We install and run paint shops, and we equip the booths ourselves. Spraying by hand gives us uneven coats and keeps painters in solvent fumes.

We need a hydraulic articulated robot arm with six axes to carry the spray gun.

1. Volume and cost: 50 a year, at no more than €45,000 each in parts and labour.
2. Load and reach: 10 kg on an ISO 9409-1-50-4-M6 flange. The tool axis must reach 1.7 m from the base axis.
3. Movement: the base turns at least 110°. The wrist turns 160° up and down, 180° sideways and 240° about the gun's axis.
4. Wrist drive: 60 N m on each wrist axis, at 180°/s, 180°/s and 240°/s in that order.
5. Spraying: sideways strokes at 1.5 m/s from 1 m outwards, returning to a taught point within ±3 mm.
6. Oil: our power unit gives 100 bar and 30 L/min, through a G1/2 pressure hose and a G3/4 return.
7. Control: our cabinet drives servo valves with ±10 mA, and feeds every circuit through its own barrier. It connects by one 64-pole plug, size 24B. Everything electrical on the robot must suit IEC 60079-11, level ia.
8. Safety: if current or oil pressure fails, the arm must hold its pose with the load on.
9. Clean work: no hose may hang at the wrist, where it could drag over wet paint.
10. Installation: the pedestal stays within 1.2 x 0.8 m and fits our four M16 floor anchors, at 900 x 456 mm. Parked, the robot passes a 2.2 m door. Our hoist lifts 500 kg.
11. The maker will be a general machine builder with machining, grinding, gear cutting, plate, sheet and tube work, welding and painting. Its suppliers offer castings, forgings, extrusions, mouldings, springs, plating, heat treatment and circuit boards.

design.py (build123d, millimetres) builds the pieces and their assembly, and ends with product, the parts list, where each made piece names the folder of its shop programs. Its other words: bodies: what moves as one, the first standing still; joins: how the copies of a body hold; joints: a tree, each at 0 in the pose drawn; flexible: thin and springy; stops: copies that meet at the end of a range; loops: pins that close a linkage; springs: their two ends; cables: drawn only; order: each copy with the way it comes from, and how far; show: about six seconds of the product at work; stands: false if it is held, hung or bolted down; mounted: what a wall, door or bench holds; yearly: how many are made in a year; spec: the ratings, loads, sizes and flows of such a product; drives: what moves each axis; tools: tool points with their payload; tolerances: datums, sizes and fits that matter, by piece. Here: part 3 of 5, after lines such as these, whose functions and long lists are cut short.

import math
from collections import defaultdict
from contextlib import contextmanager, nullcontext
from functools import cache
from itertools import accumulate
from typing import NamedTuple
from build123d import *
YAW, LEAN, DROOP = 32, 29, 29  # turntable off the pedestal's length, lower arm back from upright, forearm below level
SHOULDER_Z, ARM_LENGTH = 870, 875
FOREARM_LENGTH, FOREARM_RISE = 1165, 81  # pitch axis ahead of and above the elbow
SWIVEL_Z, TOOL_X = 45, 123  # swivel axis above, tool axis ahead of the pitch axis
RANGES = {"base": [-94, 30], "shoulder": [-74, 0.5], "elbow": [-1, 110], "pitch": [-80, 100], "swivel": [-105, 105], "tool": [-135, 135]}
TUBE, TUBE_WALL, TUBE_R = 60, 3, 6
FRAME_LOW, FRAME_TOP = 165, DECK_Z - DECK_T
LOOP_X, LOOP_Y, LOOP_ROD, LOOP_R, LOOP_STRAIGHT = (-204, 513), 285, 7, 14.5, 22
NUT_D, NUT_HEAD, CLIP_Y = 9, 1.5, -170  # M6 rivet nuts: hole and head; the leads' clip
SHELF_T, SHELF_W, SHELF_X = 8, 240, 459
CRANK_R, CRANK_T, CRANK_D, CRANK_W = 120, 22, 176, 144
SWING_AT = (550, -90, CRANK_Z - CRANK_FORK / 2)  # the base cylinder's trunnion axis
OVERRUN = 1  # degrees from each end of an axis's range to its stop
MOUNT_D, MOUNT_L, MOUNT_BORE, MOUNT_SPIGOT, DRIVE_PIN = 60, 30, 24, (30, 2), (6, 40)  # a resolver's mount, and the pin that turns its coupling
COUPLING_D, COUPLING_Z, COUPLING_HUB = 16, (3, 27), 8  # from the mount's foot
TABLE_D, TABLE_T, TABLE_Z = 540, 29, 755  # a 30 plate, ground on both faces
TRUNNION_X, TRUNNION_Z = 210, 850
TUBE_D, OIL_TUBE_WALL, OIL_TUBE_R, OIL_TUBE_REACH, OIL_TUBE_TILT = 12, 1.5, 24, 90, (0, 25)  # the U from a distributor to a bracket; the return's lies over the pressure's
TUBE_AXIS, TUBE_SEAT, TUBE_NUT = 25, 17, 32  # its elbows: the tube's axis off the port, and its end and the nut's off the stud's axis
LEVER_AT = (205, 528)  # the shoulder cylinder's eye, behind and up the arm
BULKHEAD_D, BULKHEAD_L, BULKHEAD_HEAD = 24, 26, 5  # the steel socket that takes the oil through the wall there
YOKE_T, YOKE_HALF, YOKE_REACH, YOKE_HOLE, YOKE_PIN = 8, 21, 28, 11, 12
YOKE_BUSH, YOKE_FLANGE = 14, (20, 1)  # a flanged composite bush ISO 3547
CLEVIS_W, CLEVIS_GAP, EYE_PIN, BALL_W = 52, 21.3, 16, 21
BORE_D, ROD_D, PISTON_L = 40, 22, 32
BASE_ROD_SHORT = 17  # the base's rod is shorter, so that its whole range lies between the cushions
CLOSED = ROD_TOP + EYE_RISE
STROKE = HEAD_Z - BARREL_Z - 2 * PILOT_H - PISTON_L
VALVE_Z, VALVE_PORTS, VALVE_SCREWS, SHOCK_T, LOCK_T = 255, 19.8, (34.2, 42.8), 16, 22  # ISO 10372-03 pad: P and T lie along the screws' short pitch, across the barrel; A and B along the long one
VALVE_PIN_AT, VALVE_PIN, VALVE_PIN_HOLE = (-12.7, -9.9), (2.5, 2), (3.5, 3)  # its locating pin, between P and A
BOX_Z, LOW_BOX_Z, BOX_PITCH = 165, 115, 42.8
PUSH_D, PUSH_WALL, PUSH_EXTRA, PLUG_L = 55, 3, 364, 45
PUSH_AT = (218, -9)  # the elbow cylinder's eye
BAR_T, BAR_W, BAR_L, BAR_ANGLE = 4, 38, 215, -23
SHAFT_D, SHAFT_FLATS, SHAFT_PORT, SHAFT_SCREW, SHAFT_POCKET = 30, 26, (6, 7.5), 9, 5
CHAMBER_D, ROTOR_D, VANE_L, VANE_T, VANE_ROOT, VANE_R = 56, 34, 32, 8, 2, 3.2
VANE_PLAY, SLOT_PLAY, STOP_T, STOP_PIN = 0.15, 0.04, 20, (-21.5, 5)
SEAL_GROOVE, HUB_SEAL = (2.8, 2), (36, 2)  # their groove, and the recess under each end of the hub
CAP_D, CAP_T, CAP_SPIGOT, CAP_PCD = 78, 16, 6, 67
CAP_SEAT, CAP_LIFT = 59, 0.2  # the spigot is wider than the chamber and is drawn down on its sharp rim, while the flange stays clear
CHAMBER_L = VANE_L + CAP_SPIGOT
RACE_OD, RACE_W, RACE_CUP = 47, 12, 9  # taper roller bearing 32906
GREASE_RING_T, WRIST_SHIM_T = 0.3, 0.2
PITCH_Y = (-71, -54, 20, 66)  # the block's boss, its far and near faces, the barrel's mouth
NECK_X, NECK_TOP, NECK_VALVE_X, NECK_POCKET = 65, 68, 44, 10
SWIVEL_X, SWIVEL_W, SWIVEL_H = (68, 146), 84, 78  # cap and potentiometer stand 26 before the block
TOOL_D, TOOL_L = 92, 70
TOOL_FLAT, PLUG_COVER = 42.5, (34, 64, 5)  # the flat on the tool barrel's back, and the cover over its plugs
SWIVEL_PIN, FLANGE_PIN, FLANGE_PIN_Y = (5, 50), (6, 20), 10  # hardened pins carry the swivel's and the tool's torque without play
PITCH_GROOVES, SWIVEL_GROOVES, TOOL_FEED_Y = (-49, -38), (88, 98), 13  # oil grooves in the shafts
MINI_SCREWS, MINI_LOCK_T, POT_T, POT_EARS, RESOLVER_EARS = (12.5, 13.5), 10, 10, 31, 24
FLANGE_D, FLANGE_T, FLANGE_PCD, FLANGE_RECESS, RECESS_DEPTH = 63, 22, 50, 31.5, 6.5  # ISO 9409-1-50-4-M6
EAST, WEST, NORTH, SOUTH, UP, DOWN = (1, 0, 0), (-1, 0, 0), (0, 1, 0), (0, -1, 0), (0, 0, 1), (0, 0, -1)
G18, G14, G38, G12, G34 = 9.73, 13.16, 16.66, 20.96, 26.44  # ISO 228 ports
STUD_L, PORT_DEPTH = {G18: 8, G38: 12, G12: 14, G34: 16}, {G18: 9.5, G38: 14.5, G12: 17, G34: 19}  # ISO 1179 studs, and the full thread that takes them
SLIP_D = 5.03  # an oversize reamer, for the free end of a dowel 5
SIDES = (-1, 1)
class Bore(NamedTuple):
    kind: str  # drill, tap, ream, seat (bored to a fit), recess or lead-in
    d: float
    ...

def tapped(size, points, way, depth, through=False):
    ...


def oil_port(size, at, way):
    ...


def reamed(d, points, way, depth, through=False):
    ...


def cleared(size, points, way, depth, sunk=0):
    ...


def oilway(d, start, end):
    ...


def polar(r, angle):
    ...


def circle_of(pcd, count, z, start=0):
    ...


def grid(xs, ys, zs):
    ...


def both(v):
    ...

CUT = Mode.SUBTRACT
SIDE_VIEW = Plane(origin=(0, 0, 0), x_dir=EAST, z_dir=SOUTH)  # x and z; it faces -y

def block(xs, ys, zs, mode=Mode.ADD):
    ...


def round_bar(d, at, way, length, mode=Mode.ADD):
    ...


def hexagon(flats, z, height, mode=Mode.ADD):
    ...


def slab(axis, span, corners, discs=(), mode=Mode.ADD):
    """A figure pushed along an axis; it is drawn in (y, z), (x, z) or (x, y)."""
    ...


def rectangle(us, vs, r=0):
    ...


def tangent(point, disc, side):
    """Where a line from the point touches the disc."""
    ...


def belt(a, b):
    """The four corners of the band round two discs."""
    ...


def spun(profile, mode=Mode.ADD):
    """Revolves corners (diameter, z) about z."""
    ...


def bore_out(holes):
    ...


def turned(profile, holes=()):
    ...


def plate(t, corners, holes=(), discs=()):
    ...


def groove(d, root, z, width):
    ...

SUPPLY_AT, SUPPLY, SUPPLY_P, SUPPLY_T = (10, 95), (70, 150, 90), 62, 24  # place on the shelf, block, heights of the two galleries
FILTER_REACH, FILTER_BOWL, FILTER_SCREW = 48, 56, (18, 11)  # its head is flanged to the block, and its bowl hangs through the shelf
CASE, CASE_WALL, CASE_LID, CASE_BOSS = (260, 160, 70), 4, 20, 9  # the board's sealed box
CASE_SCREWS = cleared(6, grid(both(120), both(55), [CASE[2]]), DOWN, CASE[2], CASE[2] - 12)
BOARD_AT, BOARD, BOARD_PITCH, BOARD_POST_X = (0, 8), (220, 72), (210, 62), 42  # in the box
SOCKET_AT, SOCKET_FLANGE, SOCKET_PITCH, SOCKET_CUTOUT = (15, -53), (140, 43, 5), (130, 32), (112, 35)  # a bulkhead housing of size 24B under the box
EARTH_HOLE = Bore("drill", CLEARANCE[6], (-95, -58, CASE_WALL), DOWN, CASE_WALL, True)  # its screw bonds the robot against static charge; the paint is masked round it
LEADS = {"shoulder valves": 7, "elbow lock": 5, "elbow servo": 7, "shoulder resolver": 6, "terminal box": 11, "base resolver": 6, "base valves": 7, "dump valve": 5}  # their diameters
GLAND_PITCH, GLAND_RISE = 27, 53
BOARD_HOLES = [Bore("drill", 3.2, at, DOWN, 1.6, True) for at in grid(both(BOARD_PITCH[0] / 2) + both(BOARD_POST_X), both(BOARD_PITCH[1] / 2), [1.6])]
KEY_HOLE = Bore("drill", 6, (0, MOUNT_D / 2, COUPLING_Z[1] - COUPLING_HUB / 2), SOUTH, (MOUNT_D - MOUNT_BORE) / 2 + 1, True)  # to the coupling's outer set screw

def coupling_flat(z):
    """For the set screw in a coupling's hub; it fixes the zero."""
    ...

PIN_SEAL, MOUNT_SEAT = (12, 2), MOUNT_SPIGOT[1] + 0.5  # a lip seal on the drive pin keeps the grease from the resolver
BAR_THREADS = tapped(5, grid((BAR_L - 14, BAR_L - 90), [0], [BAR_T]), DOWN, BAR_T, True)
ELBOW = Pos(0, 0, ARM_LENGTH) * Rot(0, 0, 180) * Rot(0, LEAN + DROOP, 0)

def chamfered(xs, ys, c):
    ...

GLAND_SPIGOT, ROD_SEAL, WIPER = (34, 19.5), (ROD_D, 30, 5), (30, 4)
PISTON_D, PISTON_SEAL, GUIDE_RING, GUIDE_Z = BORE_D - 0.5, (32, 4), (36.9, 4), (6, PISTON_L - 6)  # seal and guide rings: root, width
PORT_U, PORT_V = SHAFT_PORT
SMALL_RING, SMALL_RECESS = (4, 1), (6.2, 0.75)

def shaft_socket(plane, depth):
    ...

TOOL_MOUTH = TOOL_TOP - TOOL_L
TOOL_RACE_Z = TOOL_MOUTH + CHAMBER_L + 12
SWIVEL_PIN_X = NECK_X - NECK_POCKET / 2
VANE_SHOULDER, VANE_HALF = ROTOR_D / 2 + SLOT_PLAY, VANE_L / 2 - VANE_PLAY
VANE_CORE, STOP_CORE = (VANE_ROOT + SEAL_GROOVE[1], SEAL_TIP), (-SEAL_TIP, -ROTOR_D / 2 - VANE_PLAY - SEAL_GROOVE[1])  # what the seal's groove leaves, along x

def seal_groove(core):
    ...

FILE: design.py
STOP_HOLES = reamed(5, [(*STOP_PIN, VANE_L / 2)], DOWN, VANE_L, True)


def vane_stop(travel, width=CHAMBER_D):
    """A sector that fills what the vane doesn't sweep. Ports in the hub pass under it near the ends, and the gap damps the last of the swing."""
    low, high = ([tuple(Vector(polar(r, a + s * OVERRUN)) + Vector(polar(VANE_T / 2, a + s * (OVERRUN + 90))))[:2] for r in (10, CHAMBER_D)] for s, a in zip(SIDES, travel))
    with BuildPart() as p:
        spun(rectangle((ROTOR_D + 2 * VANE_PLAY, CHAMBER_D - 0.2), both(VANE_HALF)))
        slab("z", both(VANE_L), [*high, (-CHAMBER_D, CHAMBER_D), (-CHAMBER_D, -CHAMBER_D), *low[::-1]], mode=Mode.INTERSECT)
        block(both(CHAMBER_D), both(width / 2), both(VANE_L), Mode.INTERSECT)
        add(seal_groove(STOP_CORE), mode=CUT)
        bore_out(STOP_HOLES)
    return p.part


def make_pitch_stop():  # the chamber turns round the vane
    return vane_stop([-a for a in RANGES["pitch"][::-1]])


def make_swivel_stop():
    return vane_stop(RANGES["swivel"])


def make_vane_stop():  # the tool axis's, between the ports in its barrel
    return vane_stop(RANGES["tool"], STOP_T)


LAND_D, LAND_MOUTH = SHAFT_D + 0.2, 32
LAND = Bore("seat", LAND_D, (0, 0, 0), UP, 0, True, cone=LAND_MOUTH, slope=30)


def land_mouth(z, way):
    """From a chamber's end at z: the hub seal's recess, and behind it the lead-in for the shaft's O-rings."""
    d, depth = HUB_SEAL
    return [(d, z), (d, z + way * depth), *[(size, z + way * (depth + down)) for size, down in LAND.profile[1:3]]]


def chamber_wall(way):
    """From a barrel's mouth at z = 0: the cap's seat, its sharp rim, and the chamber."""
    return [(CAP_SEAT + 1, 0), (CAP_SEAT, way), (CAP_SEAT, way * CAP_SPIGOT), (CHAMBER_D, way * CAP_SPIGOT), (CHAMBER_D, way * CHAMBER_L)]


CAP_PROFILE = [
    (CAP_SEAT - 0.6, -CAP_SPIGOT), (CAP_SEAT - 0.05, 0.3 - CAP_SPIGOT), *groove(CAP_SEAT - 0.05, CAP_SEAT - 3.3, -2.75, 2.7), (CAP_SEAT - 0.05, CAP_LIFT), (CAP_D, CAP_LIFT), (CAP_D, CAP_T - 0.5), (CAP_D - 1, CAP_T),
    (RACE_OD + 1, CAP_T), (RACE_OD, CAP_T - 0.5), (RACE_OD, CAP_T - RACE_W), (41, CAP_T - RACE_W), (41, CAP_T - RACE_W - 1), (LAND_D + 1, CAP_T - RACE_W - 1), (LAND_D, CAP_T - RACE_W - 2),
    *land_mouth(-CAP_SPIGOT, 1)[::-1],
]
CAP_SCREWS = cleared(5, circle_of(CAP_PCD, 4, CAP_T, 45), DOWN, CAP_T, 5.5)
POT_THREADS = tapped(3, grid([0], both(POT_EARS), [CAP_T]), DOWN, 7)
CAP_HOLES = [*CAP_SCREWS, *POT_THREADS, Bore("ream", 5, (*STOP_PIN, -CAP_SPIGOT), UP, 5)]


def make_vane_cap():
    return turned(CAP_PROFILE, CAP_HOLES)


def race_seat(at, way):
    """A 32906's seat, relieved for its cage."""
    return [Bore("seat", RACE_OD, at, way, RACE_W), Bore("recess", 41, at, way, RACE_W + 1)]


PITCH_BARREL_L, BARREL_PILOT = PITCH_Y[3] - PITCH_Y[2], (44, 3)
PITCH_BARREL_PROFILE = [
    (LAND_D + 1, -PITCH_BARREL_L - BARREL_PILOT[1]), (BARREL_PILOT[0] - 1, -PITCH_BARREL_L - BARREL_PILOT[1]), (BARREL_PILOT[0] - 0.04, 0.5 - PITCH_BARREL_L - BARREL_PILOT[1]), (BARREL_PILOT[0] - 0.04, -PITCH_BARREL_L),
    (CAP_D, -PITCH_BARREL_L), (CAP_D, 0), *chamber_wall(-1), *land_mouth(-CHAMBER_L, -1), (LAND_D, 0.5 - PITCH_BARREL_L - BARREL_PILOT[1]),
]
PITCH_BARREL_HOLES = [*cleared(5, circle_of(CAP_PCD, 4, 0, 45), DOWN, PITCH_BARREL_L), Bore("ream", 5, (*STOP_PIN, -CHAMBER_L), DOWN, 4.5)]


def make_pitch_barrel():
    return turned(PITCH_BARREL_PROFILE, PITCH_BARREL_HOLES)


FEED_X, WORK_X, NECK_FLOOR, CAP_R = NECK_VALVE_X - PORT_U, NECK_VALVE_X + PORT_U, NECK_X - NECK_POCKET, CAP_D / 2
NECK_SCREWS = cleared(5, grid([-10], both(SHAFT_SCREW), [SWIVEL_Z]), EAST, NECK_FLOOR + 10, 39)
NECK_FACES = ((PITCH_Y[1], NORTH, -1), (PITCH_Y[2], SOUTH, 1))
FEED_SLOPE = Vector(FEED_X, 0, SWIVEL_Z + PORT_V).normalized()
NECK_SPOT_FACE = Bore("recess", 8, tuple(FEED_SLOPE * 87.5 + Vector(0, PITCH_GROOVES[0], 0)), tuple(-FEED_SLOPE), 7)  # the slanted return way starts square on it
NECK_PLUGGED = [  # return, and the two legs of pressure
    oilway(6, NECK_SPOT_FACE.point(NECK_SPOT_FACE.depth), FEED_SLOPE * 12 + Vector(0, PITCH_GROOVES[0], 0)),
    oilway(7, (FEED_X, PITCH_GROOVES[1], -CAP_R), (FEED_X, PITCH_GROOVES[1], SWIVEL_Z + PORT_V)), oilway(4, (NECK_X, PITCH_GROOVES[1], 0), (13, PITCH_GROOVES[1], 0)),
]
TOOL_RETURN = Vector(FEED_X, PITCH_Y[2], SWIVEL_Z - PORT_V), FEED_SLOPE * 37.5 + Vector(0, PITCH_GROOVES[0], 0)
VALVE_FEEDS = [  # the two valves face opposite ways: pressure is the far one's lower port and the near one's upper
    *[oilway(4.5, (FEED_X, y, SWIVEL_Z + z), (FEED_X, way, SWIVEL_Z + z)) for y, z, way in ((PITCH_Y[1], -PORT_V, PITCH_GROOVES[1]), (PITCH_Y[2], PORT_V, PITCH_GROOVES[1]), (PITCH_Y[1], PORT_V, PITCH_GROOVES[0]))],
    oilway(5.5, TOOL_RETURN[0] + (TOOL_RETURN[0] - TOOL_RETURN[1]).normalized(), TOOL_RETURN[1]),
]
PITCH_LAND = LAND._replace(at=(0, PITCH_Y[2] - BARREL_PILOT[1] - 0.5, 0), way=SOUTH, depth=PITCH_Y[2] - PITCH_Y[0] - BARREL_PILOT[1] - RACE_W - 1.5)
NECK_PIN = Bore("ream", SWIVEL_PIN[0], (SWIVEL_PIN_X, 0, NECK_TOP), DOWN, SWIVEL_PIN[1] + 1)

PITCH_BLOCK_HOLES = [
    *race_seat((0, PITCH_Y[0], 0), NORTH), PITCH_LAND, NECK_PIN, Bore("seat", BARREL_PILOT[0], (0, PITCH_Y[2], 0), SOUTH, BARREL_PILOT[1] + 0.5),
    *tapped(5, [(x, PITCH_Y[2], z) for x, z, _ in circle_of(CAP_PCD, 4, 0, 45)], SOUTH, 13), *tapped(3, grid([0], [PITCH_Y[0]], both(POT_EARS)), NORTH, 7), *NECK_SCREWS, NECK_SPOT_FACE, *NECK_PLUGGED, *VALVE_FEEDS,
    *[h for y, way, _ in NECK_FACES for h in tapped(3, grid([NECK_VALVE_X + x for x in both(MINI_SCREWS[0])], [y], [SWIVEL_Z + z for z in both(MINI_SCREWS[1])]), way, 6)],
    *[oilway(4, (WORK_X, y, SWIVEL_Z + z), (WORK_X, s * PORT_U, SWIVEL_Z + z)) for y, _, s in NECK_FACES for z in both(PORT_V)],
    *[Bore("drill", 4, (NECK_FLOOR, y, SWIVEL_Z + z), WEST, NECK_FLOOR - WORK_X, sink=SMALL_RECESS, pointed=True) for y in both(PORT_U) for z in both(PORT_V)],
]


def make_pitch_block():  # here and in the swivel block, the oil ways' mouths are rounded by hand so that the shaft's O-rings pass; drawn sharp
    with BuildPart() as p:
        slab("y", PITCH_Y[1:3], [(0, -CAP_R), (47, -CAP_R), (NECK_X, -20), (NECK_X, NECK_TOP), (36, NECK_TOP), tangent((36, NECK_TOP), (0, 0, CAP_R), 1)], [(0, 0, CAP_R)])
        round_bar(CAP_D - 2, (0, PITCH_Y[0], 0), NORTH, PITCH_Y[1] - PITCH_Y[0])
        shaft_socket(Plane((NECK_X, 0, SWIVEL_Z), x_dir=NORTH, z_dir=EAST), NECK_POCKET)
        bore_out(PITCH_BLOCK_HOLES)
    return p.part


SWIVEL_FLOOR = SWIVEL_X[1] - CHAMBER_L
TOOL_SCREW_Y = 35.5
TOOL_SCREW_AT, TOOL_DOWEL_AT = ([(TOOL_X + x, y) for x in xs for y in both(TOOL_SCREW_Y)] for xs in ((-22, 4), (-9,)))
TOOL_FEEDS = list(zip(SWIVEL_GROOVES, both(TOOL_FEED_Y)))
SWIVEL_SCREWS = cleared(5, [(x, y, SWIVEL_H / 2) for x, y in TOOL_SCREW_AT], DOWN, SWIVEL_H, 18)
SWIVEL_BLOCK_HOLES = [
    Bore("seat", CHAMBER_D, (SWIVEL_X[1], 0, 0), WEST, CHAMBER_L, cone=CHAMBER_D), Bore("seat", CAP_SEAT, (SWIVEL_X[1], 0, 0), WEST, CAP_SPIGOT),
    Bore("recess", HUB_SEAL[0], (SWIVEL_FLOOR, 0, 0), WEST, HUB_SEAL[1]), *race_seat((SWIVEL_X[0], 0, 0), EAST),
    LAND._replace(at=(SWIVEL_FLOOR - HUB_SEAL[1], 0, 0), way=WEST, depth=SWIVEL_FLOOR - HUB_SEAL[1] - SWIVEL_X[0] - RACE_W - 1), *reamed(SLIP_D, [(*at, -SWIVEL_H / 2) for at in TOOL_DOWEL_AT], UP, 11),
    Bore("ream", 5, (SWIVEL_FLOOR, *STOP_PIN), WEST, 4.5), *tapped(5, [(SWIVEL_X[1], y, z) for y, z, _ in circle_of(CAP_PCD, 4, 0, 45)], WEST, 11), *SWIVEL_SCREWS,
    *[Bore("drill", 4, (x, y, -SWIVEL_H / 2), UP, SWIVEL_H / 2 - 3, sink=SMALL_RECESS, pointed=True) for x, y in TOOL_FEEDS],
]


def make_swivel_block():
    """The swivel axis is x, measured from the pitch axis."""
    w, h = SWIVEL_W / 2, SWIVEL_H / 2
    with BuildPart() as p:
        slab("x", SWIVEL_X, [(-w, -h), (w, -h), (w, h - 14), (w - 14, h), (14 - w, h), (-w, h - 14)])
        bore_out(SWIVEL_BLOCK_HOLES)
    return p.part


TOOL_SEAT = TOOL_RACE_Z - TOOL_MOUTH
TOOL_BARREL_PROFILE = [
    (TOOL_D - 2, 0), (TOOL_D, 1), (TOOL_D, TOOL_L - 1), (TOOL_D - 2, TOOL_L), (RACE_OD + 1, TOOL_L), (RACE_OD, TOOL_L - 0.5), (RACE_OD, TOOL_SEAT), (41, TOOL_SEAT), (41, TOOL_SEAT - 1),
    (LAND_D + 1, TOOL_SEAT - 1), (LAND_D, TOOL_SEAT - 2), *land_mouth(CHAMBER_L, 1)[::-1], *chamber_wall(1)[::-1],
]
TOOL_FEED_Z = CHAMBER_L - 8
TOOL_PLUGGED = [oilway(4, (-TOOL_FLAT, y, TOOL_FEED_Z), (-21, y, TOOL_FEED_Z)) for _, y in TOOL_FEEDS]
TOOL_DOWELS = reamed(5, [(x - TOOL_X, y, TOOL_L) for x, y in TOOL_DOWEL_AT], DOWN, 10.5)
PLUG_COVER_SCREWS = cleared(4, grid([0], both(25), [PLUG_COVER[2]]), DOWN, PLUG_COVER[2])
TOOL_BARREL_HOLES = [
    *tapped(4, [(-TOOL_FLAT, 0, TOOL_L / 2 + h.at[1]) for h in PLUG_COVER_SCREWS], EAST, 8),
    *tapped(5, circle_of(CAP_PCD, 4, 0, 45), UP, 11), Bore("ream", 5, (STOP_PIN[0], -STOP_PIN[1], CHAMBER_L), UP, 4.5), *TOOL_DOWELS, *tapped(5, [(x - TOOL_X, y, TOOL_L) for x, y in TOOL_SCREW_AT], DOWN, 12),
    *TOOL_PLUGGED, *[oilway(4, (x - TOOL_X, y, TOOL_L), (x - TOOL_X, y, TOOL_FEED_Z)) for x, y in TOOL_FEEDS],
]


def make_tool_barrel():
    with BuildPart() as p:
        spun(TOOL_BARREL_PROFILE)
        block((-TOOL_D, -TOOL_FLAT), both(TOOL_D), (0, TOOL_L), CUT)
        bore_out(TOOL_BARREL_HOLES)
    return p.part


def make_plug_cover():
    return plate(PLUG_COVER[2], rectangle(both(PLUG_COVER[0] / 2), both(PLUG_COVER[1] / 2), 3), PLUG_COVER_SCREWS)


FLANGE_PROFILE = [
    (0, RECESS_DEPTH), (FLANGE_RECESS, RECESS_DEPTH), (FLANGE_RECESS, 0.5), (FLANGE_RECESS + 1, 0), (FLANGE_D - 1, 0), (FLANGE_D, 0.5), (FLANGE_D, 12), (42, 12), (42, FLANGE_T), (0, FLANGE_T),
]
FLANGE_SCREWS = cleared(5, grid(both(SHAFT_SCREW), [0], [RECESS_DEPTH]), UP, FLANGE_T - 6 - RECESS_DEPTH, 5.5)
FLANGE_PINS = reamed(FLANGE_PIN[0], grid([0], both(FLANGE_PIN_Y), [RECESS_DEPTH]), UP, FLANGE_T - 6 - RECESS_DEPTH, True)
FLANGE_HOLES = [*FLANGE_SCREWS, *FLANGE_PINS, *tapped(6, circle_of(FLANGE_PCD, 4, 0, 45), UP, 12, True), Bore("ream", 6, (FLANGE_PCD / 2, 0, 0), UP, 8)]


def make_tool_flange():  # ISO 9409-1-50-4-M6
    with BuildPart() as p:
        spun(FLANGE_PROFILE)
        shaft_socket(Plane.XY.offset(FLANGE_T), 6)
        bore_out(FLANGE_HOLES)
    return p.part


# ================================================================ bought parts
HOOD_PAD = (18, 6.4, 1.6)  # a nylon washer of the size ISO 7093 M6
CAP_HEADS = {3: (5.5, 2.5), 4: (7, 3), 5: (8.5, 4), 6: (10, 5), 8: (13, 6), 10: (16, 8), 12: (18, 10)}  # ISO 4762: head, key
BUTTON_HEADS = {5: (9.5, 2.75, 3), 6: (10.5, 3.3, 4), 8: (14, 4.4, 5)}  # ISO 7380: head, height, key


def shank(d, length):
    return [(0, -length), (d - 1.2 * min(1, d / 5), -length), (d, 0.6 * min(1, d / 5) - length), (d, 0)]


def make_cap_screw(d, length):
    head, key = CAP_HEADS[d]
    with BuildPart() as p:
        spun([*shank(d, length), (head, 0), (head, 0.9 * d), (0.9 * head, d), (0, d)])
        hexagon(key, 0.45 * d, d, CUT)
    return p.part


def make_button_screw(d, length):
    head, height, key = BUTTON_HEADS[d]
    with BuildPart() as p:
        spun([*shank(d, length), (head, 0), (head, 0.15 * height), (0.9 * head, 0.4 * height), (0.44 * head, height), (0, height)])
        hexagon(key, 0.35 * height, height, CUT)
    return p.part


def make_countersunk_screw(d, length):  # ISO 10642
    with BuildPart() as p:
        spun([*shank(d, length)[:-1], (d, -0.62 * d), (2.24 * d, 0), (0, 0)])
        hexagon(CAP_HEADS[d][1] - 2, -0.36 * d, d, CUT)
    return p.part


def make_wing_screw():  # DIN 316 M6 x 12
    with BuildPart() as p:
        spun([*shank(6, 12), (13, 0), (11, 8), (0, 8)])
        slab("y", both(1.5), [(-5, 2), (5, 2), (17, 10, 2.5), (14, 18, 2.5), (3, 7.5), (-3, 7.5), (-14, 18, 2.5), (-17, 10, 2.5)])
    return p.part


def make_shoulder_screw():  # 12 x 10, M10
    with BuildPart() as p:
        spun([*shank(10, 16), (YOKE_PIN - 0.04, 0), (YOKE_PIN - 0.04, 10), (18, 10), (18, 17), (16, 18), (0, 18)])
        hexagon(6, 13, 6, CUT)
    return p.part


def make_set_screw(d, length):  # ISO 4026
    with BuildPart() as p:
        spun([*shank(d, length), (0, 0)])
        hexagon(d / 2, -0.58 * d, d, CUT)
    return p.part


NUT_THREAD = Bore("tap", 6, (0, 0, -4.7), DOWN, 6.5)


def make_rivet_nut():  # M6, at its set length; the fold behind the wall is left out
    end = NUT_THREAD.at[2] - NUT_THREAD.depth
    return turned([(6, end), (8.1, end), (8.9, end + 0.4), (8.9, -4), (NUT_D + 0.04, -TUBE_WALL), (NUT_D + 0.04, 0), (13, 0), (13, NUT_HEAD), (7.2, NUT_HEAD), (7.2, NUT_THREAD.at[2]), (6, NUT_THREAD.at[2])])


CLIP_AXIS, CLIP_SCREW = 12.8, Bore("drill", 6.4, (18.5, 0, 2), DOWN, 2, True)


def make_lead_clip():  # band and lining are drawn as one
    with BuildPart() as p:
        slab("y", both(7.5), rectangle((0, 26), (0, 2)), [(0, CLIP_AXIS, CLIP_AXIS)])
        round_bar(20, (0, -10, CLIP_AXIS), NORTH, 20, CUT)
        bore_out([CLIP_SCREW])
    return p.part


LUG_SCREW, LUG_END = Bore("drill", 6.5, (0, 0, 1), DOWN, 1, True), (16, 0, 2.25)


def make_earth_lug():
    with BuildPart() as p:
        slab("z", (0, 1), rectangle((0, LUG_END[0]), both(2)), [(0, 0, 5.5)])
        round_bar(4.4, LUG_END, WEST, 8)
        bore_out([LUG_SCREW])
    return p.part


SPLITTER_L = 30


def make_lead_splitter():
    with BuildPart() as p:
        spun([*shank(5, 7), (16, 0), (16, SPLITTER_L), (0, SPLITTER_L)])
        hexagon(16, 0, 6)
    return p.part


def make_nut(d, flats, height):
    with BuildPart() as p:
        hexagon(flats, 0, height)
        spun([(d, 0), (flats, 0), (1.16 * flats, 0.06 * flats), (1.16 * flats, height - 0.06 * flats), (flats, height), (d, height)], Mode.INTERSECT)
    return p.part


def make_standoff(d, flats, length, stud):
    with BuildPart() as p:
        hexagon(flats, 0, length)
        spun([*shank(d, stud), (0, 0)])
        round_bar(d, (0, 0, length), DOWN, 0.75 * length, CUT)
    return p.part


def make_dowel(d, length):
    return turned([(0, 0), (d - 1, 0), (d, 0.5), (d, length - 0.5), (d - 1, length), (0, length)])


def make_pull_dowel(d, length):  # ISO 8735; a screw in its end draws it out of a blind hole
    with BuildPart() as p:
        add(make_dowel(d, length))
        round_bar(d - 2.5, (0, 0, length), DOWN, d, CUT)
    return p.part


def make_yoke_bush():
    wide, t = YOKE_FLANGE
    return turned([(YOKE_PIN, -t), (wide, -t), (wide, 0), (YOKE_BUSH, 0), (YOKE_BUSH, YOKE_T), (YOKE_PIN, YOKE_T)])


def make_grease_nipple():  # DIN 71412 A, M6
    with BuildPart() as p:
        spun([*shank(6, 5.5), (6, 3), (4.5, 4), (4.5, 4.5), (6.5, 5.5), (4.5, 7.5), (0, 7.5)])
        hexagon(7, 0, 3)
    return p.part


def make_pin_seal():
    (outer, h), d = PIN_SEAL, DRIVE_PIN[0]
    return turned([(d + 1, 0), (outer + 0.25, 0), (outer + 0.25, h), (d + 3, h), (d + 2, 1), (d + 0.6, h), (d - 0.2, h)])


def make_taper_plug():  # DIN 906 R1/8
    with BuildPart() as p:
        spun([*shank(G18, STUD_L[G18]), (0, 0)])
        hexagon(5, -4, 5, CUT)
    return p.part


def make_stud(d, length):
    return turned([*shank(d, length), (0, 0)])


def make_sealing_plug(d):
    """An expander plug, as set: a cone drawn into a serrated sleeve."""
    length = d + 0.5
    return turned([(0, -length), (d - 0.6, -length), (d + 0.09, 0.3 - length), (d + 0.09, 0), (d - 1.6, 0), (d - 1.6, -1.5), (0, -0.5)])


def make_o_ring(bore, cord):
    with BuildPart() as p:
        Torus((bore + cord) / 2, cord / 2)
    return p.part


def make_rod_seal():
    d, outer, h = ROD_SEAL
    return turned([(d, h), (d, 1.5), (d - 0.6, 0), (d + 2, 0), (d + 4, 3), (outer - 2, 0), (outer + 0.6, 0), (outer, 1.5), (outer, h)])


def make_rod_wiper():
    outer, h = WIPER
    return turned([(ROD_D + 3, 0), (outer - 0.6, 0), (outer + 0.1, 0.5), (outer + 0.1, h), (ROD_D + 3, h - 1), (ROD_D - 0.4, h), (ROD_D - 0.4, h - 0.6), (ROD_D + 3, 1.5)])


def make_piston_seal():
    root, h = PISTON_SEAL
    return turned([(root, -h / 2), (BORE_D - 1, -h / 2), (BORE_D + 1, -h / 4), (BORE_D + 1, h / 4), (BORE_D - 1, h / 2), (root, h / 2)])


def make_guide_ring():
    root, width = GUIDE_RING
    with BuildPart() as p:
        spun(rectangle((root, BORE_D - 0.04), (0, width)))
        block((0, BORE_D), both(1), (0, width), CUT)
    return p.part


def make_circlip(root, t, width):
    with BuildPart() as p:
        with BuildSketch():
            with Locations((0, 0.2 * width)):
                Circle(root / 2 + 0.8 * width)
            with Locations((0, -root / 2 - 0.5 * width)):
                Rectangle(3 * width, 1.5 * width)
                Rectangle(width, 3 * width, mode=CUT)
            Circle(root / 2, mode=CUT)
        extrude(amount=t)
    return p.part


def make_ball_ring(bore, outer, width, inner):
    """One ring of a ball bearing; the inner one carries the balls, drawn as a ring."""
    pitch, ball = (bore + outer) / 2, (outer - bore) / 4
    a, b = (bore, pitch - 0.6 * ball) if inner else (pitch + 0.6 * ball, outer)
    with BuildPart() as p:
        spun(chamfered((a, b), (0, width), 0.5))
        with Locations((0, 0, width / 2)):
            Torus(pitch / 2, ball / 2 + (0 if inner else 0.04), mode=Mode.ADD if inner else CUT)
    return p.part


WRIST_RACE = (SHAFT_D, RACE_OD, RACE_W)
TRACK = (41, 44)  # the taper roller bearing's outer track, at the cup's back and front


def make_taper_cup():
    return turned([(TRACK[0], 0), (RACE_OD - 1, 0), (RACE_OD, 0.5), (RACE_OD, RACE_CUP), (TRACK[1], RACE_CUP)])


def make_taper_cone():  # with its rollers, drawn as a ring
    return turned([(SHAFT_D, 0), (TRACK[0] - 0.08, 0), (TRACK[1] - 0.08, RACE_CUP), (SHAFT_D + 8, RACE_CUP + 1), (SHAFT_D + 8, RACE_W), (SHAFT_D, RACE_W)])


def make_roller_ring(race, inner):
    """One ring of a spherical roller bearing; the inner one carries the rollers, drawn as a ring."""
    bore, outer, width = race
    track = math.hypot(outer - 0.28 * (outer - bore), width) / 2
    with BuildPart() as p:
        spun(rectangle((bore + 2, outer), (1, width - 1)) if inner else chamfered((bore, outer), (0, width), 1))
        with Locations((0, 0, width / 2)):
            Sphere(track - 0.03 * inner, mode=Mode.INTERSECT if inner else CUT)
        if inner:
            spun(chamfered((bore, bore + 7), (0, width), 1))
    return p.part


def make_grease_ring(race, rim_z):  # clamped against the inner ring; its rim runs on the outer one
    bore, outer, width = race
    line = [(bore + 0.1, width), (bore + 8, width), (outer - 2, rim_z + 0.05)]
    return turned([*line, *[(d, z + GREASE_RING_T) for d, z in line[::-1]]])


def make_hub_seal():  # a flat ring, tight in its recess, on a bead that presses it against the hub; z = 0 is the recess's floor
    d, top = HUB_SEAL[0], HUB_SEAL[1] + VANE_PLAY
    return turned([(LAND_D, 0.8), (d - 3.5, 0.8), (d - 2.4, -0.3), (d - 1.6, -0.3), (d - 0.5, 0.8), (d + 0.3, 0.8), (d + 0.3, top), (LAND_D, top)])


COUPLING_THREADS = tapped(3, grid([0], [COUPLING_D / 2], (COUPLING_Z[0] + COUPLING_HUB / 2, KEY_HOLE.at[2])), SOUTH, 5.5, True)


def make_bellows_coupling():  # the bellows is drawn plain
    (low, high), d = COUPLING_Z, DRIVE_PIN[0]
    waist = (low + high) / 2, high - low - 2 * COUPLING_HUB
    return turned([(d, low), (COUPLING_D, low), *groove(COUPLING_D, 14, *waist), (COUPLING_D, high), (d, high), *groove(d, 10, *waist)[::-1]], COUPLING_THREADS)


def make_buffer(d, h, stud):
    return turned([*shank(*stud), (d, 0), (d, h - 4), (d - 8, h), (0, h)])


def make_band_clamp():  # worm drive
    with BuildPart() as p:
        round_bar(PUSH_D + 1.6, (0, 0, 0), UP, 12)
        block((PUSH_D / 2 - 2, PUSH_D / 2 + 10), both(10), (0, 12))
        round_bar(7, (PUSH_D / 2 + 5.5, 0, 6), NORTH, 18)
        round_bar(PUSH_D, (0, 0, 0), UP, 12, CUT)
    return p.part


def make_rod_end():  # M16, male; the bore runs along y
    with BuildPart() as p:
        round_bar(42, (0, -7.5, 0), NORTH, 15)
        spun([(0, -66), (13.2, -66), (16, -64), (16, -26), (18, -23), (18.5, -17), (0, -17)])
        Sphere(14.33, mode=CUT)
    return p.part


def make_rod_end_ball():
    with BuildPart() as p:
        Sphere(14.3)
        Box(30, BALL_W, 30, mode=Mode.INTERSECT)
        round_bar(EYE_PIN, (0, -15, 0), NORTH, 30, CUT)
    return p.part


SWIVEL_AXIS, SWIVEL_PORT, SWIVEL_COLLAR, SWIVEL_BODY = 20, 24, 26, (5, 35)
SWIVEL_JOURNAL, SWIVEL_PLAY, SWIVEL_GALLERY = 16, 0.05, (23, 10)  # the body turns on the stud, with an oil groove round it
SWIVEL_OUTLET = oil_port(G38, (SWIVEL_PORT, 0, SWIVEL_AXIS), WEST)
SWIVEL_WAYS = [oilway(9, (0, 0, -STUD_L[G38]), (0, 0, SWIVEL_AXIS + 4)), oilway(9, SWIVEL_OUTLET.at, (0, 0, SWIVEL_AXIS)), SWIVEL_OUTLET._replace(kind="drill")]


def port_stud(size):
    return shank(size, STUD_L[size])


def swivel_stud():
    low, high = SWIVEL_BODY
    spun([*port_stud(G38), (SWIVEL_COLLAR, 0), (SWIVEL_COLLAR, low), (SWIVEL_JOURNAL, low), (SWIVEL_JOURNAL, high), (0, high)])
    hexagon(22, high, 8)


def swivel_body():
    slab("z", SWIVEL_BODY, rectangle((0, SWIVEL_PORT), both(16)), [(0, 0, 16)])


def make_hose_swivel():  # a G3/8 swivel elbow with a female G3/8 outlet along +x
    with BuildPart() as p:
        swivel_stud()
        swivel_body()
        bore_out(SWIVEL_WAYS)
    return p.part


def make_live_swivel_stud():  # the fixed part of such an elbow where it turns at each move; its nut is drawn with it
    with BuildPart() as p:
        swivel_stud()
        bore_out(SWIVEL_WAYS)
    return p.part


def make_live_swivel_body():  # it turns between collar and nut, and its groove takes the oil at any angle; its seals are left out
    d, (low, high) = SWIVEL_JOURNAL + SWIVEL_PLAY, SWIVEL_BODY
    with BuildPart() as p:
        swivel_body()
        spun([(0, low), (d, low), *groove(d, SWIVEL_GALLERY[0], SWIVEL_AXIS, SWIVEL_GALLERY[1]), (d, high), (0, high)], CUT)
        bore_out(SWIVEL_WAYS[1:])
    return p.part


ROTARY_L = 45
ROTARY_OUTLET = oil_port(G38, (0, 0, ROTARY_L), DOWN)


def make_rotary_joint():  # its stud turns in its body on balls, so that the hose doesn't twist; it is drawn as one piece
    with BuildPart() as p:
        spun([*port_stud(G38), (20, 0), (20, 10), (30, 10), (30, ROTARY_L - 1), (28, ROTARY_L), (0, ROTARY_L)])
        hexagon(22, 0, 8)
        bore_out([ROTARY_OUTLET._replace(kind="drill"), Bore("drill", 9, ROTARY_OUTLET.at, DOWN, ROTARY_L + STUD_L[G38], True)])
    return p.part


BULKHEAD_PORTS = oil_port(G38, (0, 0, BULKHEAD_HEAD), DOWN), oil_port(G38, (0, 0, -BULKHEAD_L), UP)


def make_bulkhead_socket():  # a sealing face at each end; no oil touches the casting
    with BuildPart() as p:
        spun([*shank(BULKHEAD_D, BULKHEAD_L), (0, 0)])
        hexagon(30, 0, BULKHEAD_HEAD)
        bore_out([*[h._replace(kind="drill") for h in BULKHEAD_PORTS], Bore("drill", 9, BULKHEAD_PORTS[0].at, DOWN, BULKHEAD_L, True)])
    return p.part


def make_hose_end(thread, flats, length):
    """A male stud, its hexagon and the crimped ferrule."""
    with BuildPart() as p:
        spun([*port_stud(thread), (0, 0)])
        hexagon(flats, 0, 0.2 * length)
        spun([(0, 0), (0.7 * flats, 0), (0.7 * flats, 0.28 * length), (flats, 0.3 * length), (flats, length - 1), (flats - 2, length), (0, length)])
        round_bar(0.54 * thread, (0, 0, length), DOWN, length + STUD_L[thread], CUT)
    return p.part


def make_tube_elbow():  # a lock nut holds it at any angle; the cutting ring's nut points along +x
    with BuildPart() as p:
        spun([*port_stud(G38), (16, 0), (16, TUBE_AXIS), (0, TUBE_AXIS)])
        hexagon(22, 0, 8)
        block(both(9.5), both(9.5), (TUBE_AXIS - 11, TUBE_AXIS + 9.5))
        round_bar(18, (0, 0, TUBE_AXIS), EAST, TUBE_SEAT)
        with BuildSketch(Plane((TUBE_SEAT, 0, TUBE_AXIS), x_dir=NORTH, z_dir=EAST)):
            RegularPolygon(11, 6, major_radius=False)
        extrude(amount=TUBE_NUT - TUBE_SEAT)
        bore_out([oilway(9, (0, 0, -STUD_L[G38]), (0, 0, TUBE_AXIS + 3)), Bore("drill", 10, (TUBE_NUT, 0, TUBE_AXIS), WEST, TUBE_NUT, sink=(TUBE_D, TUBE_NUT - TUBE_SEAT))])
    return p.part


def make_cushion_valve():  # it brings the seals under its head and on its nose
    with BuildPart() as p:
        spun([(0, -21), (5.96, -21), (5.96, -16), (7, -16), (7, -8), *shank(G14, 8)[1:], (0, 0)])
        hexagon(17, 0, 8)
    return p.part


UNION_L = 80


def make_hose_union():  # a swivel nut and the crimped ferrule
    with BuildPart() as p:
        hexagon(34, 0, 20)
        spun([(0, 0), (23, 0), (23, 28), (32, 30), (32, UNION_L - 1), (30, UNION_L), (0, UNION_L)])
        bore_out([Bore("drill", 15, (0, 0, 0), UP, UNION_L, True, (G34, 14))])
    return p.part


def valve_holes(size, pitch, height):
    return cleared(size, grid(both(pitch[0]), both(pitch[1]), [height]), DOWN, height)


VALVE_FLANGE, VALVE_PITCH = 32, (VALVE_SCREWS[0] / 2, VALVE_SCREWS[1] / 2)
SERVO_SCREWS, MINI_VALVE_SCREWS = valve_holes(5, VALVE_PITCH, VALVE_FLANGE), valve_holes(3, MINI_SCREWS, 20)


def valve_pin():
    round_bar(VALVE_PIN[0], (*VALVE_PIN_AT, 0), DOWN, VALVE_PIN[1])


def make_servo_valve():  # two stages, on an ISO 10372-03 pad; x across the barrel
    with BuildPart() as p:
        slab("z", (0, VALVE_FLANGE), rectangle(both(29), both(37), 4))
        slab("z", (0, 52), rectangle(both(12), both(26), 5))
        round_bar(18, (0, -26, 42), SOUTH, 16)
        valve_pin()
        bore_out([*SERVO_SCREWS, *[Bore("drill", 5, at, UP, 14) for at in circle_of(VALVE_PORTS, 4, 0)], Bore("drill", 8, (0, -32, 14), NORTH, 64)])
    return p.part


COIL_END = (16, -67, LOCK_T / 2)


def sandwich_holes(t):
    return [*valve_holes(5, VALVE_PITCH, t), *[Bore("drill", 5, at, UP, t, True) for at in circle_of(VALVE_PORTS, 4, 0)], Bore("drill", VALVE_PIN_HOLE[0], (*VALVE_PIN_AT, t), DOWN, VALVE_PIN_HOLE[1])]


def make_lock_valve():  # two pilot-operated checks in a sandwich plate, and the pilot's coil
    with BuildPart() as p:
        slab("z", (0, LOCK_T), rectangle(both(29), both(37), 2))
        round_bar(20, COIL_END, NORTH, 32)
        valve_pin()
        bore_out(sandwich_holes(LOCK_T))
    return p.part


def make_shock_valve():  # between lock valve and piston: it spills each chamber to the return above SHOCK_BAR, and refills the other
    with BuildPart() as p:
        slab("z", (0, SHOCK_T), rectangle(both(29), both(37), 2))
        valve_pin()
        bore_out(sandwich_holes(SHOCK_T))
    return p.part


def make_wrist_lock_valve():  # the supply's pressure holds its two checks open; it brings its own port O-rings
    return plate(MINI_LOCK_T, rectangle(both(16), both(17), 2), [*valve_holes(3, MINI_SCREWS, MINI_LOCK_T), *[Bore("drill", 4, at, UP, MINI_LOCK_T, True) for at in grid(both(PORT_U), both(PORT_V), [0])]])


NULL_SCREW = Bore("drill", 8, (0, 0, 31), DOWN, 5)


def make_wrist_valve():  # it brings its own port O-rings, 6 x 1
    with BuildPart() as p:
        slab("z", (0, 20), rectangle(both(16), both(17), 2))
        slab("z", (0, 31), rectangle(both(9), both(15), 3))
        bore_out([*MINI_VALVE_SCREWS, NULL_SCREW, *[Bore("drill", 4, at, UP, 9) for at in grid(both(PORT_U), both(PORT_V), [0])]])
    return p.part


LEAD_BOX_SCREWS = cleared(5, grid(both(BOX_PITCH / 2), [0], [34]), DOWN, 34, 10)


def make_lead_box():
    with BuildPart() as p:
        slab("z", (0, 34), rectangle(both(29), both(36), 3))
        bore_out(LEAD_BOX_SCREWS)
    return p.part


def make_panel_socket():  # M12 socket, fitted from the front
    return turned([(0, -26), (14, -26), (14, -10), (16, -10), (16, 0), (21, 0), (21, 5), (14, 5), (14, 12), (0, 12)])


def make_terminal_box():
    with BuildPart() as p:
        slab("z", (-26, 0), rectangle((BAR_L - 104, BAR_L + 12), (-66, 12), 6))
        bore_out([Bore("drill", 5, (*h.at[:2], 0), DOWN, 12) for h in BAR_THREADS])
    return p.part


RESOLVER_L = 42
RESOLVER_SCREWS = cleared(4, grid(both(RESOLVER_EARS), [0], [4]), DOWN, 4)


def make_resolver():
    ears = (-RESOLVER_EARS, 0, 6), (RESOLVER_EARS, 0, 6)
    with BuildPart() as p:
        slab("z", (0, 4), belt(*ears), ears)
        round_bar(37, (0, 0, 0), UP, RESOLVER_L)
        round_bar(MOUNT_BORE - 0.04, (0, 0, 0), DOWN, 2)
        bore_out([*RESOLVER_SCREWS, Bore("drill", 6.1, (0, 0, -2), UP, 32)])
    return p.part


def make_resolver_shaft():
    tip = COUPLING_Z[1] - COUPLING_HUB - MOUNT_L
    with BuildPart() as p:
        spun([*shank(6, -tip), (6, 29), (0, 29)])
        coupling_flat(tip)
    return p.part


POT_SCREWS = cleared(3, grid([0], both(POT_EARS), [4]), DOWN, 4)


def make_potentiometer():
    ears = (0, -POT_EARS, 5), (0, POT_EARS, 5)
    with BuildPart() as p:
        slab("z", (0, 4), belt(*ears), ears)
        round_bar(54, (0, 0, 0), UP, POT_T)
        bore_out([*POT_SCREWS, Bore("drill", 44, (0, 0, 0), UP, 2.5), Bore("drill", 36.2, (0, 0, 0), UP, POT_T, True)])
    return p.part


def make_potentiometer_rotor():
    return turned([(SHAFT_D - 0.06, 3.5), (SHAFT_D + 1, 3), (36, 3), (36, POT_T - 0.5), (SHAFT_D - 0.06, POT_T - 0.5)])  # its hub grips the shaft


def make_test_coupling():
    with BuildPart() as p:
        spun([*port_stud(G18), (20, 0), (20, 22), (17, 24), (0, 24)])
        hexagon(19, 0, 7)
    return p.part


def make_accumulator():
    with BuildPart() as p:
        spun([*port_stud(G12), (32, 0), (32, 30), (0, 30)])
        with Locations((0, 0, 80)):
            Sphere(58)
        round_bar(26, (0, 0, 130), UP, 22)
    return p.part


FILTER_INLET, FILTER_HEAD, FILTER_RING = oil_port(G12, (0, 30, FILTER_REACH), SOUTH), 82, (16, 2)
FILTER_OUTLET = Bore("drill", 11, (0, 0, 0), UP, FILTER_REACH + 5, sink=(20, 1.5), pointed=True)
FILTER_SCREWS = cleared(6, grid(*map(both, FILTER_SCREW), [FILTER_HEAD]), DOWN, FILTER_HEAD, 14)


def make_pressure_filter():  # its flange face lies on z = 0, its bowl points along +x
    with BuildPart() as p:
        block((-28, 30), both(30), (0, FILTER_HEAD))
        round_bar(FILTER_BOWL, (0, 0, FILTER_REACH), EAST, 140)
        bore_out([FILTER_INLET._replace(kind="drill"), oilway(11, FILTER_INLET.at, (0, -5, FILTER_REACH)), FILTER_OUTLET, *FILTER_SCREWS])
    return p.part


DUMP_SCREWS = cleared(6, grid(both(16), [0], [36]), DOWN, 36)


def make_dump_valve():
    with BuildPart() as p:
        block(both(24), both(30), (0, 36))
        round_bar(38, (0, 30, 19), NORTH, 60)
        bore_out([*DUMP_SCREWS, *[Bore("drill", 8, (0, y, 0), UP, 18) for y in both((SUPPLY_P - SUPPLY_T) / 2)]])
    return p.part


CABINET_SOCKET_SCREWS = cleared(4, grid(both(SOCKET_PITCH[0] / 2), both(SOCKET_PITCH[1] / 2), [-SOCKET_FLANGE[2]]), UP, SOCKET_FLANGE[2])
SOCKET_H, SOCKET_BACK = 27, 12  # its housing under the box, and its insert's back inside it


def make_cabinet_socket():  # its latches are left out
    length, width, t = SOCKET_FLANGE
    with BuildPart() as p:
        slab("z", (-t, 0), rectangle(both(length / 2), both(width / 2), 4))
        slab("z", (-SOCKET_H, 0), rectangle(both(60), both(width / 2), 5))
        slab("z", (0, SOCKET_BACK), rectangle(both(52), both(17), 2))
        slab("z", (-SOCKET_H, 12 - SOCKET_H), rectangle(both(56), both(18), 3), mode=CUT)
        bore_out(CABINET_SOCKET_SCREWS)
    return p.part


CX, CY, CZ = CASE[0] / 2, CASE[1] / 2, CASE[2]
LID_SCREWS = cleared(6, grid(both(CX - 10), both(CY - 10), [CASE_LID]), DOWN, CASE_LID, 10)
GLANDS = {16: (18, 21), 20: (24, 24)}  # flats and height, by thread


def gland_hole(lead):
    return Bore("drill", 16 if LEADS[lead] < 9 else 20, (GLAND_PITCH * (list(LEADS).index(lead) - (len(LEADS) - 1) / 2), CY, GLAND_RISE), SOUTH, CASE_WALL, True)


CASE_THREADS = [
    *tapped(3, [(BOARD_AT[0] + h.at[0], BOARD_AT[1] + h.at[1], CASE_BOSS) for h in BOARD_HOLES], DOWN, 7.5),
    *tapped(4, [(SOCKET_AT[0] + h.at[0], SOCKET_AT[1] + h.at[1], 0) for h in CABINET_SOCKET_SCREWS], UP, 7.5),
    *tapped(6, [(*h.at[:2], CZ) for h in LID_SCREWS], DOWN, 14),
]


def case_shell(height, room):
    """The corners stay solid, outside the gasket, for the screws."""
    x, y = CX - CASE_WALL, CY - CASE_WALL
    slab("z", (0, height), rectangle(both(CX), both(CY), 6))
    slab("z", room, rectangle(both(x), both(y - 30), 3), mode=CUT)
    slab("z", room, rectangle(both(x - 14), both(y), 3), mode=CUT)

def make_board_box():  # drilled and tapped for the glands by its seller
    with BuildPart() as p:
        case_shell(CZ, (CASE_WALL, CZ))
        for h in CASE_THREADS[:len(BOARD_HOLES)]:
            round_bar(8, h.at, DOWN, CASE_BOSS)
        for sizes, more, mode in ((SOCKET_FLANGE, 1, Mode.ADD), (SOCKET_CUTOUT, 0, CUT)):
            slab("z", (0, CASE_BOSS), rectangle(*[[c + v for v in both(size / 2 + more)] for c, size in zip(SOCKET_AT, sizes)], 2), mode=mode)
        bore_out([*CASE_SCREWS, *CASE_THREADS, EARTH_HOLE, *map(gland_hole, LEADS)])
    return p.part


def make_board_box_lid():
    with BuildPart() as p:
        case_shell(CASE_LID, (0, CASE_LID - CASE_WALL))
        bore_out(LID_SCREWS)
    return p.part


def make_cable_gland(d):
    flats, height = GLANDS[d]
    with BuildPart() as p:
        spun([*shank(d, 6), (d, height - 3), (d - 3, height), (0, height)])
        hexagon(flats, 0, 3)
        hexagon(flats, 7, height - 10)
        round_bar(d - 7, (0, 0, -6), UP, height + 6, CUT)
    return p.part


def make_lifting_loop():  # a chain link, ground flat where it is welded on
    low = LOOP_R + LOOP_ROD / 2 - 1.5
    with BuildPart() as p:
        with BuildSketch(SIDE_VIEW, mode=Mode.PRIVATE) as track:
            with Locations((0, low + LOOP_STRAIGHT / 2)):
                SlotCenterToCenter(LOOP_STRAIGHT, 2 * LOOP_R, rotation=90)
        with BuildSketch(Plane((LOOP_R, 0, low + 1), z_dir=UP)):
            Circle(LOOP_ROD / 2)
        sweep(path=track.sketch.faces()[0].outer_wire())
        block(both(50), both(50), (-10, 0), CUT)
    return p.part


# ================================================================ fitting it together
PLACES, BODIES, JOINS, STEPS, CABLES = defaultdict(list), defaultdict(list), [], [[]], []
WORLD = Location()


def frame(origin, z, x=None):
    return Plane(origin, x_dir=x, z_dir=z).location


def spot(place, *point):
    return (place * Pos(*point)).position


def heading(place, way=UP):
    return (spot(place, *way) - place.position).normalized()


def xyz(v, digits=3):
    return [round(c, digits) + 0.0 for c in v]


def copy(name, body, place):
    PLACES[name].append(place)
    BODIES[body].append(f"{name}-{len(PLACES[name])}")
    return BODIES[body][-1]


def put(copies, way, travel):
    moves = {"path": [xyz(move) for move in way]} if isinstance(way, list) else {"from": xyz(way, 6), "travel": travel}
    STEPS[-1].append({"put": copies, **moves})


def fit(name, body, places, travel, way=UP, then=()):
    """Copies that come along `way` of their own frames, after the moves `then`; those that come the same way share a step."""
    steps, copies = defaultdict(list), []
    for place in places if isinstance(places, list) else [places]:
        copies.append(copy(name, body, place))
        steps[tuple(xyz(heading(place, way), 6))].append(copies[-1])
    for direction, batch in steps.items():
        put(batch, [Vector(direction) * travel, *then] if then else direction, travel)
    return copies


def fit_unit(parts, place, travel, way=UP):
    """The fixed and the moving part of one bought unit."""
    copies = [copy(name, body, place) for name, body in parts]
    put(copies, heading(place, way), travel)
    return copies


@contextmanager
def group(name, way, travel=0):
    STEPS.append([])
    yield
    steps = STEPS.pop()
    STEPS[-1].append({"group": name, "steps": steps})
    put([f"@{name}"], way, travel)


def join(how, these, those):
    JOINS.extend([a, b, how] for a in these for b in those)


def screws(size, body, place, holes, kind="Screw", then=()):
    """All screws, and the pistons, go in with thread lock."""
    return fit(f"{kind} M{size[0]}x{size[1]}", body, [place * h.place() for h in holes], size[1] + holes[0].sink[1] + 3, then=then)


def plugs(host, body, place, holes, sunk=1):
    for h in holes:
        join("press", host, fit(f"Sealing plug {h.d}", body, place * h.place(sunk), sunk + h.d + 3))


def dowels(size, host, body, place, holes, depth):
    """Pressed in until their ends lie `depth` under the holes' mouths."""
    join("press", host, fit(f"Dowel {size[0]}x{size[1]}", body, [place * h.place(depth) for h in holes], depth + 3))


def torque_pins(size, hosts, body, place, holes, sunk=0):
    """Hardened pins in holes that are reamed together; a retaining compound, which lets go when warmed, fills what play is left."""
    join("glue", hosts, fit(f"Pull dowel {size[0]}x{size[1]}", body, [place * h.place(size[1] + sunk) for h in holes], size[1] + sunk + 3))


def o_rings(size, body, places):
    return fit(f"O-ring {size[0]}x{size[1]}", body, places, 5)


def seated(name, body, places):
    return [c for place in places for c in fit(name, body, place, 12)]


def hose_end(body, port, name="Hose end G3/8", then=()):
    """Gives the hose's end: body, point, and the way that it leaves."""
    fit(name, body, port, 20, then=then)
    return body, spot(port, 0, 0, HOSE_ENDS[name][2]), heading(port)


def hose_swivel(body, port, toward, then=(), rotary=False):
    # Its stud is screwed in while the body stands, and the body then turns with the hose; it is drawn as one piece
    place = frame(port.position, heading(port), toward)
    fit("Hose swivel", body, place, 15)
    outlet = place * SWIVEL_OUTLET.place()
    if rotary:
        fit("Rotary joint", body, outlet, 15)
        outlet *= ROTARY_OUTLET.place()
    return hose_end(body, outlet, then=then)


def live_swivel(fixed, turning, port, toward):
    place = frame(port.position, heading(port), toward)
    fit_unit([("Live swivel stud", fixed), ("Live swivel body", turning)], place, 15)
    return hose_end(turning, place * SWIVEL_OUTLET.place())


# The hoses over the elbow pull their swivels round by about this share of its angle, and so keep their bow; the share is taken as constant
SWIVEL_SHARE = {"arm": 0.35, "forearm": -0.25}
ELBOW_SWIVELS = []


def elbow_swivel(link, side, port, toward):
    name = f"{'near' if side < 0 else 'far'} {link} swivel"
    ELBOW_SWIVELS.append((name, link, port.position))
    return live_swivel(link, name, port, toward)


def via(body, place, *points):
    return [(body, spot(place, *p[:3]), heading(place, p[3]) if len(p) > 3 else None) for p in points]


def cable(d, finish, *points):
    """The first and the last point give the ways in which it leaves its two ends."""
    at = [p[1] for p in points]
    ways = [points[0][2], *(p[2] or ((b - a).normalized() + (c - b).normalized()).normalized() for p, a, b, c in zip(points[1:], at, at[1:], at[2:])), -points[-1][2]]
    CABLES.append({"d": d, "finish": finish, "through": [[p[0], xyz(p[1], 1), xyz(w)] for p, w in zip(points, ways)]})


HOSE_ENDS = {  # thread, flats, length
    "Hose end G1/8": (G18, 14, 30), "Hose end G3/8": (G38, 22, 62), "Hose end G1/2": (G12, 27, 62), "Hose end G3/4": (G34, 32, 70),
}
TURRET = Rot(0, 0, YAW)
TABLE = TURRET * Pos(0, 0, TABLE_Z)
ARM = TURRET * Pos(0, 0, SHOULDER_Z) * Rot(0, LEAN, 0)
FOREARM = ARM * ELBOW
PIPE = FOREARM * Pos(0, 0, FOREARM_RISE)
WRIST = PIPE * Pos(FOREARM_LENGTH, 0, 0)
SHELF = Pos(SHELF_X, 0, FRAME_LOW + TUBE)
MANIFOLD = SHELF * Pos(*SUPPLY_AT, SHELF_T)
ACROSS = heading(TURRET, NORTH)


class Ram(NamedTuple):
    """A cylinder between its trunnions on one body and its eye on another."""
    name: str
    base: str
    link: str
    foot: Vector
    eye: Vector
    pin: Vector  # along the trunnions; the valve lies on the side of pin x rod
    extra: float = 0  # the push tube's length
    short: float = 0  # what its rod lacks

    @property
    def place(self):
        rod = (self.eye - self.foot).normalized()
        return frame(self.foot, rod, self.pin.cross(rod))

    @property
    def out(self):
        return (self.eye - self.foot).length - CLOSED - self.extra + self.short

    @property
    def travel(self):
        return xyz((-self.out, STROKE - self.out))

    @property
    def barrel(self):
        return f"{self.name} barrel"

    @property
    def rod(self):
        return f"{self.name} rod"


BASE_RAM = Ram("base", "frame", "turret", Vector(SWING_AT), spot(TURRET, 0, -CRANK_R, SWING_AT[2]), Vector(UP), short=BASE_ROD_SHORT)
SHOULDER_RAM = Ram("shoulder", "turret", "arm", spot(TURRET, TRUNNION_X, 0, TRUNNION_Z), spot(ARM, LEVER_AT[0], 0, LEVER_AT[1]), ACROSS)
ELBOW_RAM = Ram("elbow", "turret", "forearm", spot(TURRET, -TRUNNION_X, 0, TRUNNION_Z), spot(FOREARM, PUSH_AT[0], 0, PUSH_AT[1]), -ACROSS, PUSH_EXTRA)
RAMS = BASE_RAM, SHOULDER_RAM, ELBOW_RAM
ENDS = {}  # of hoses and leads, by name
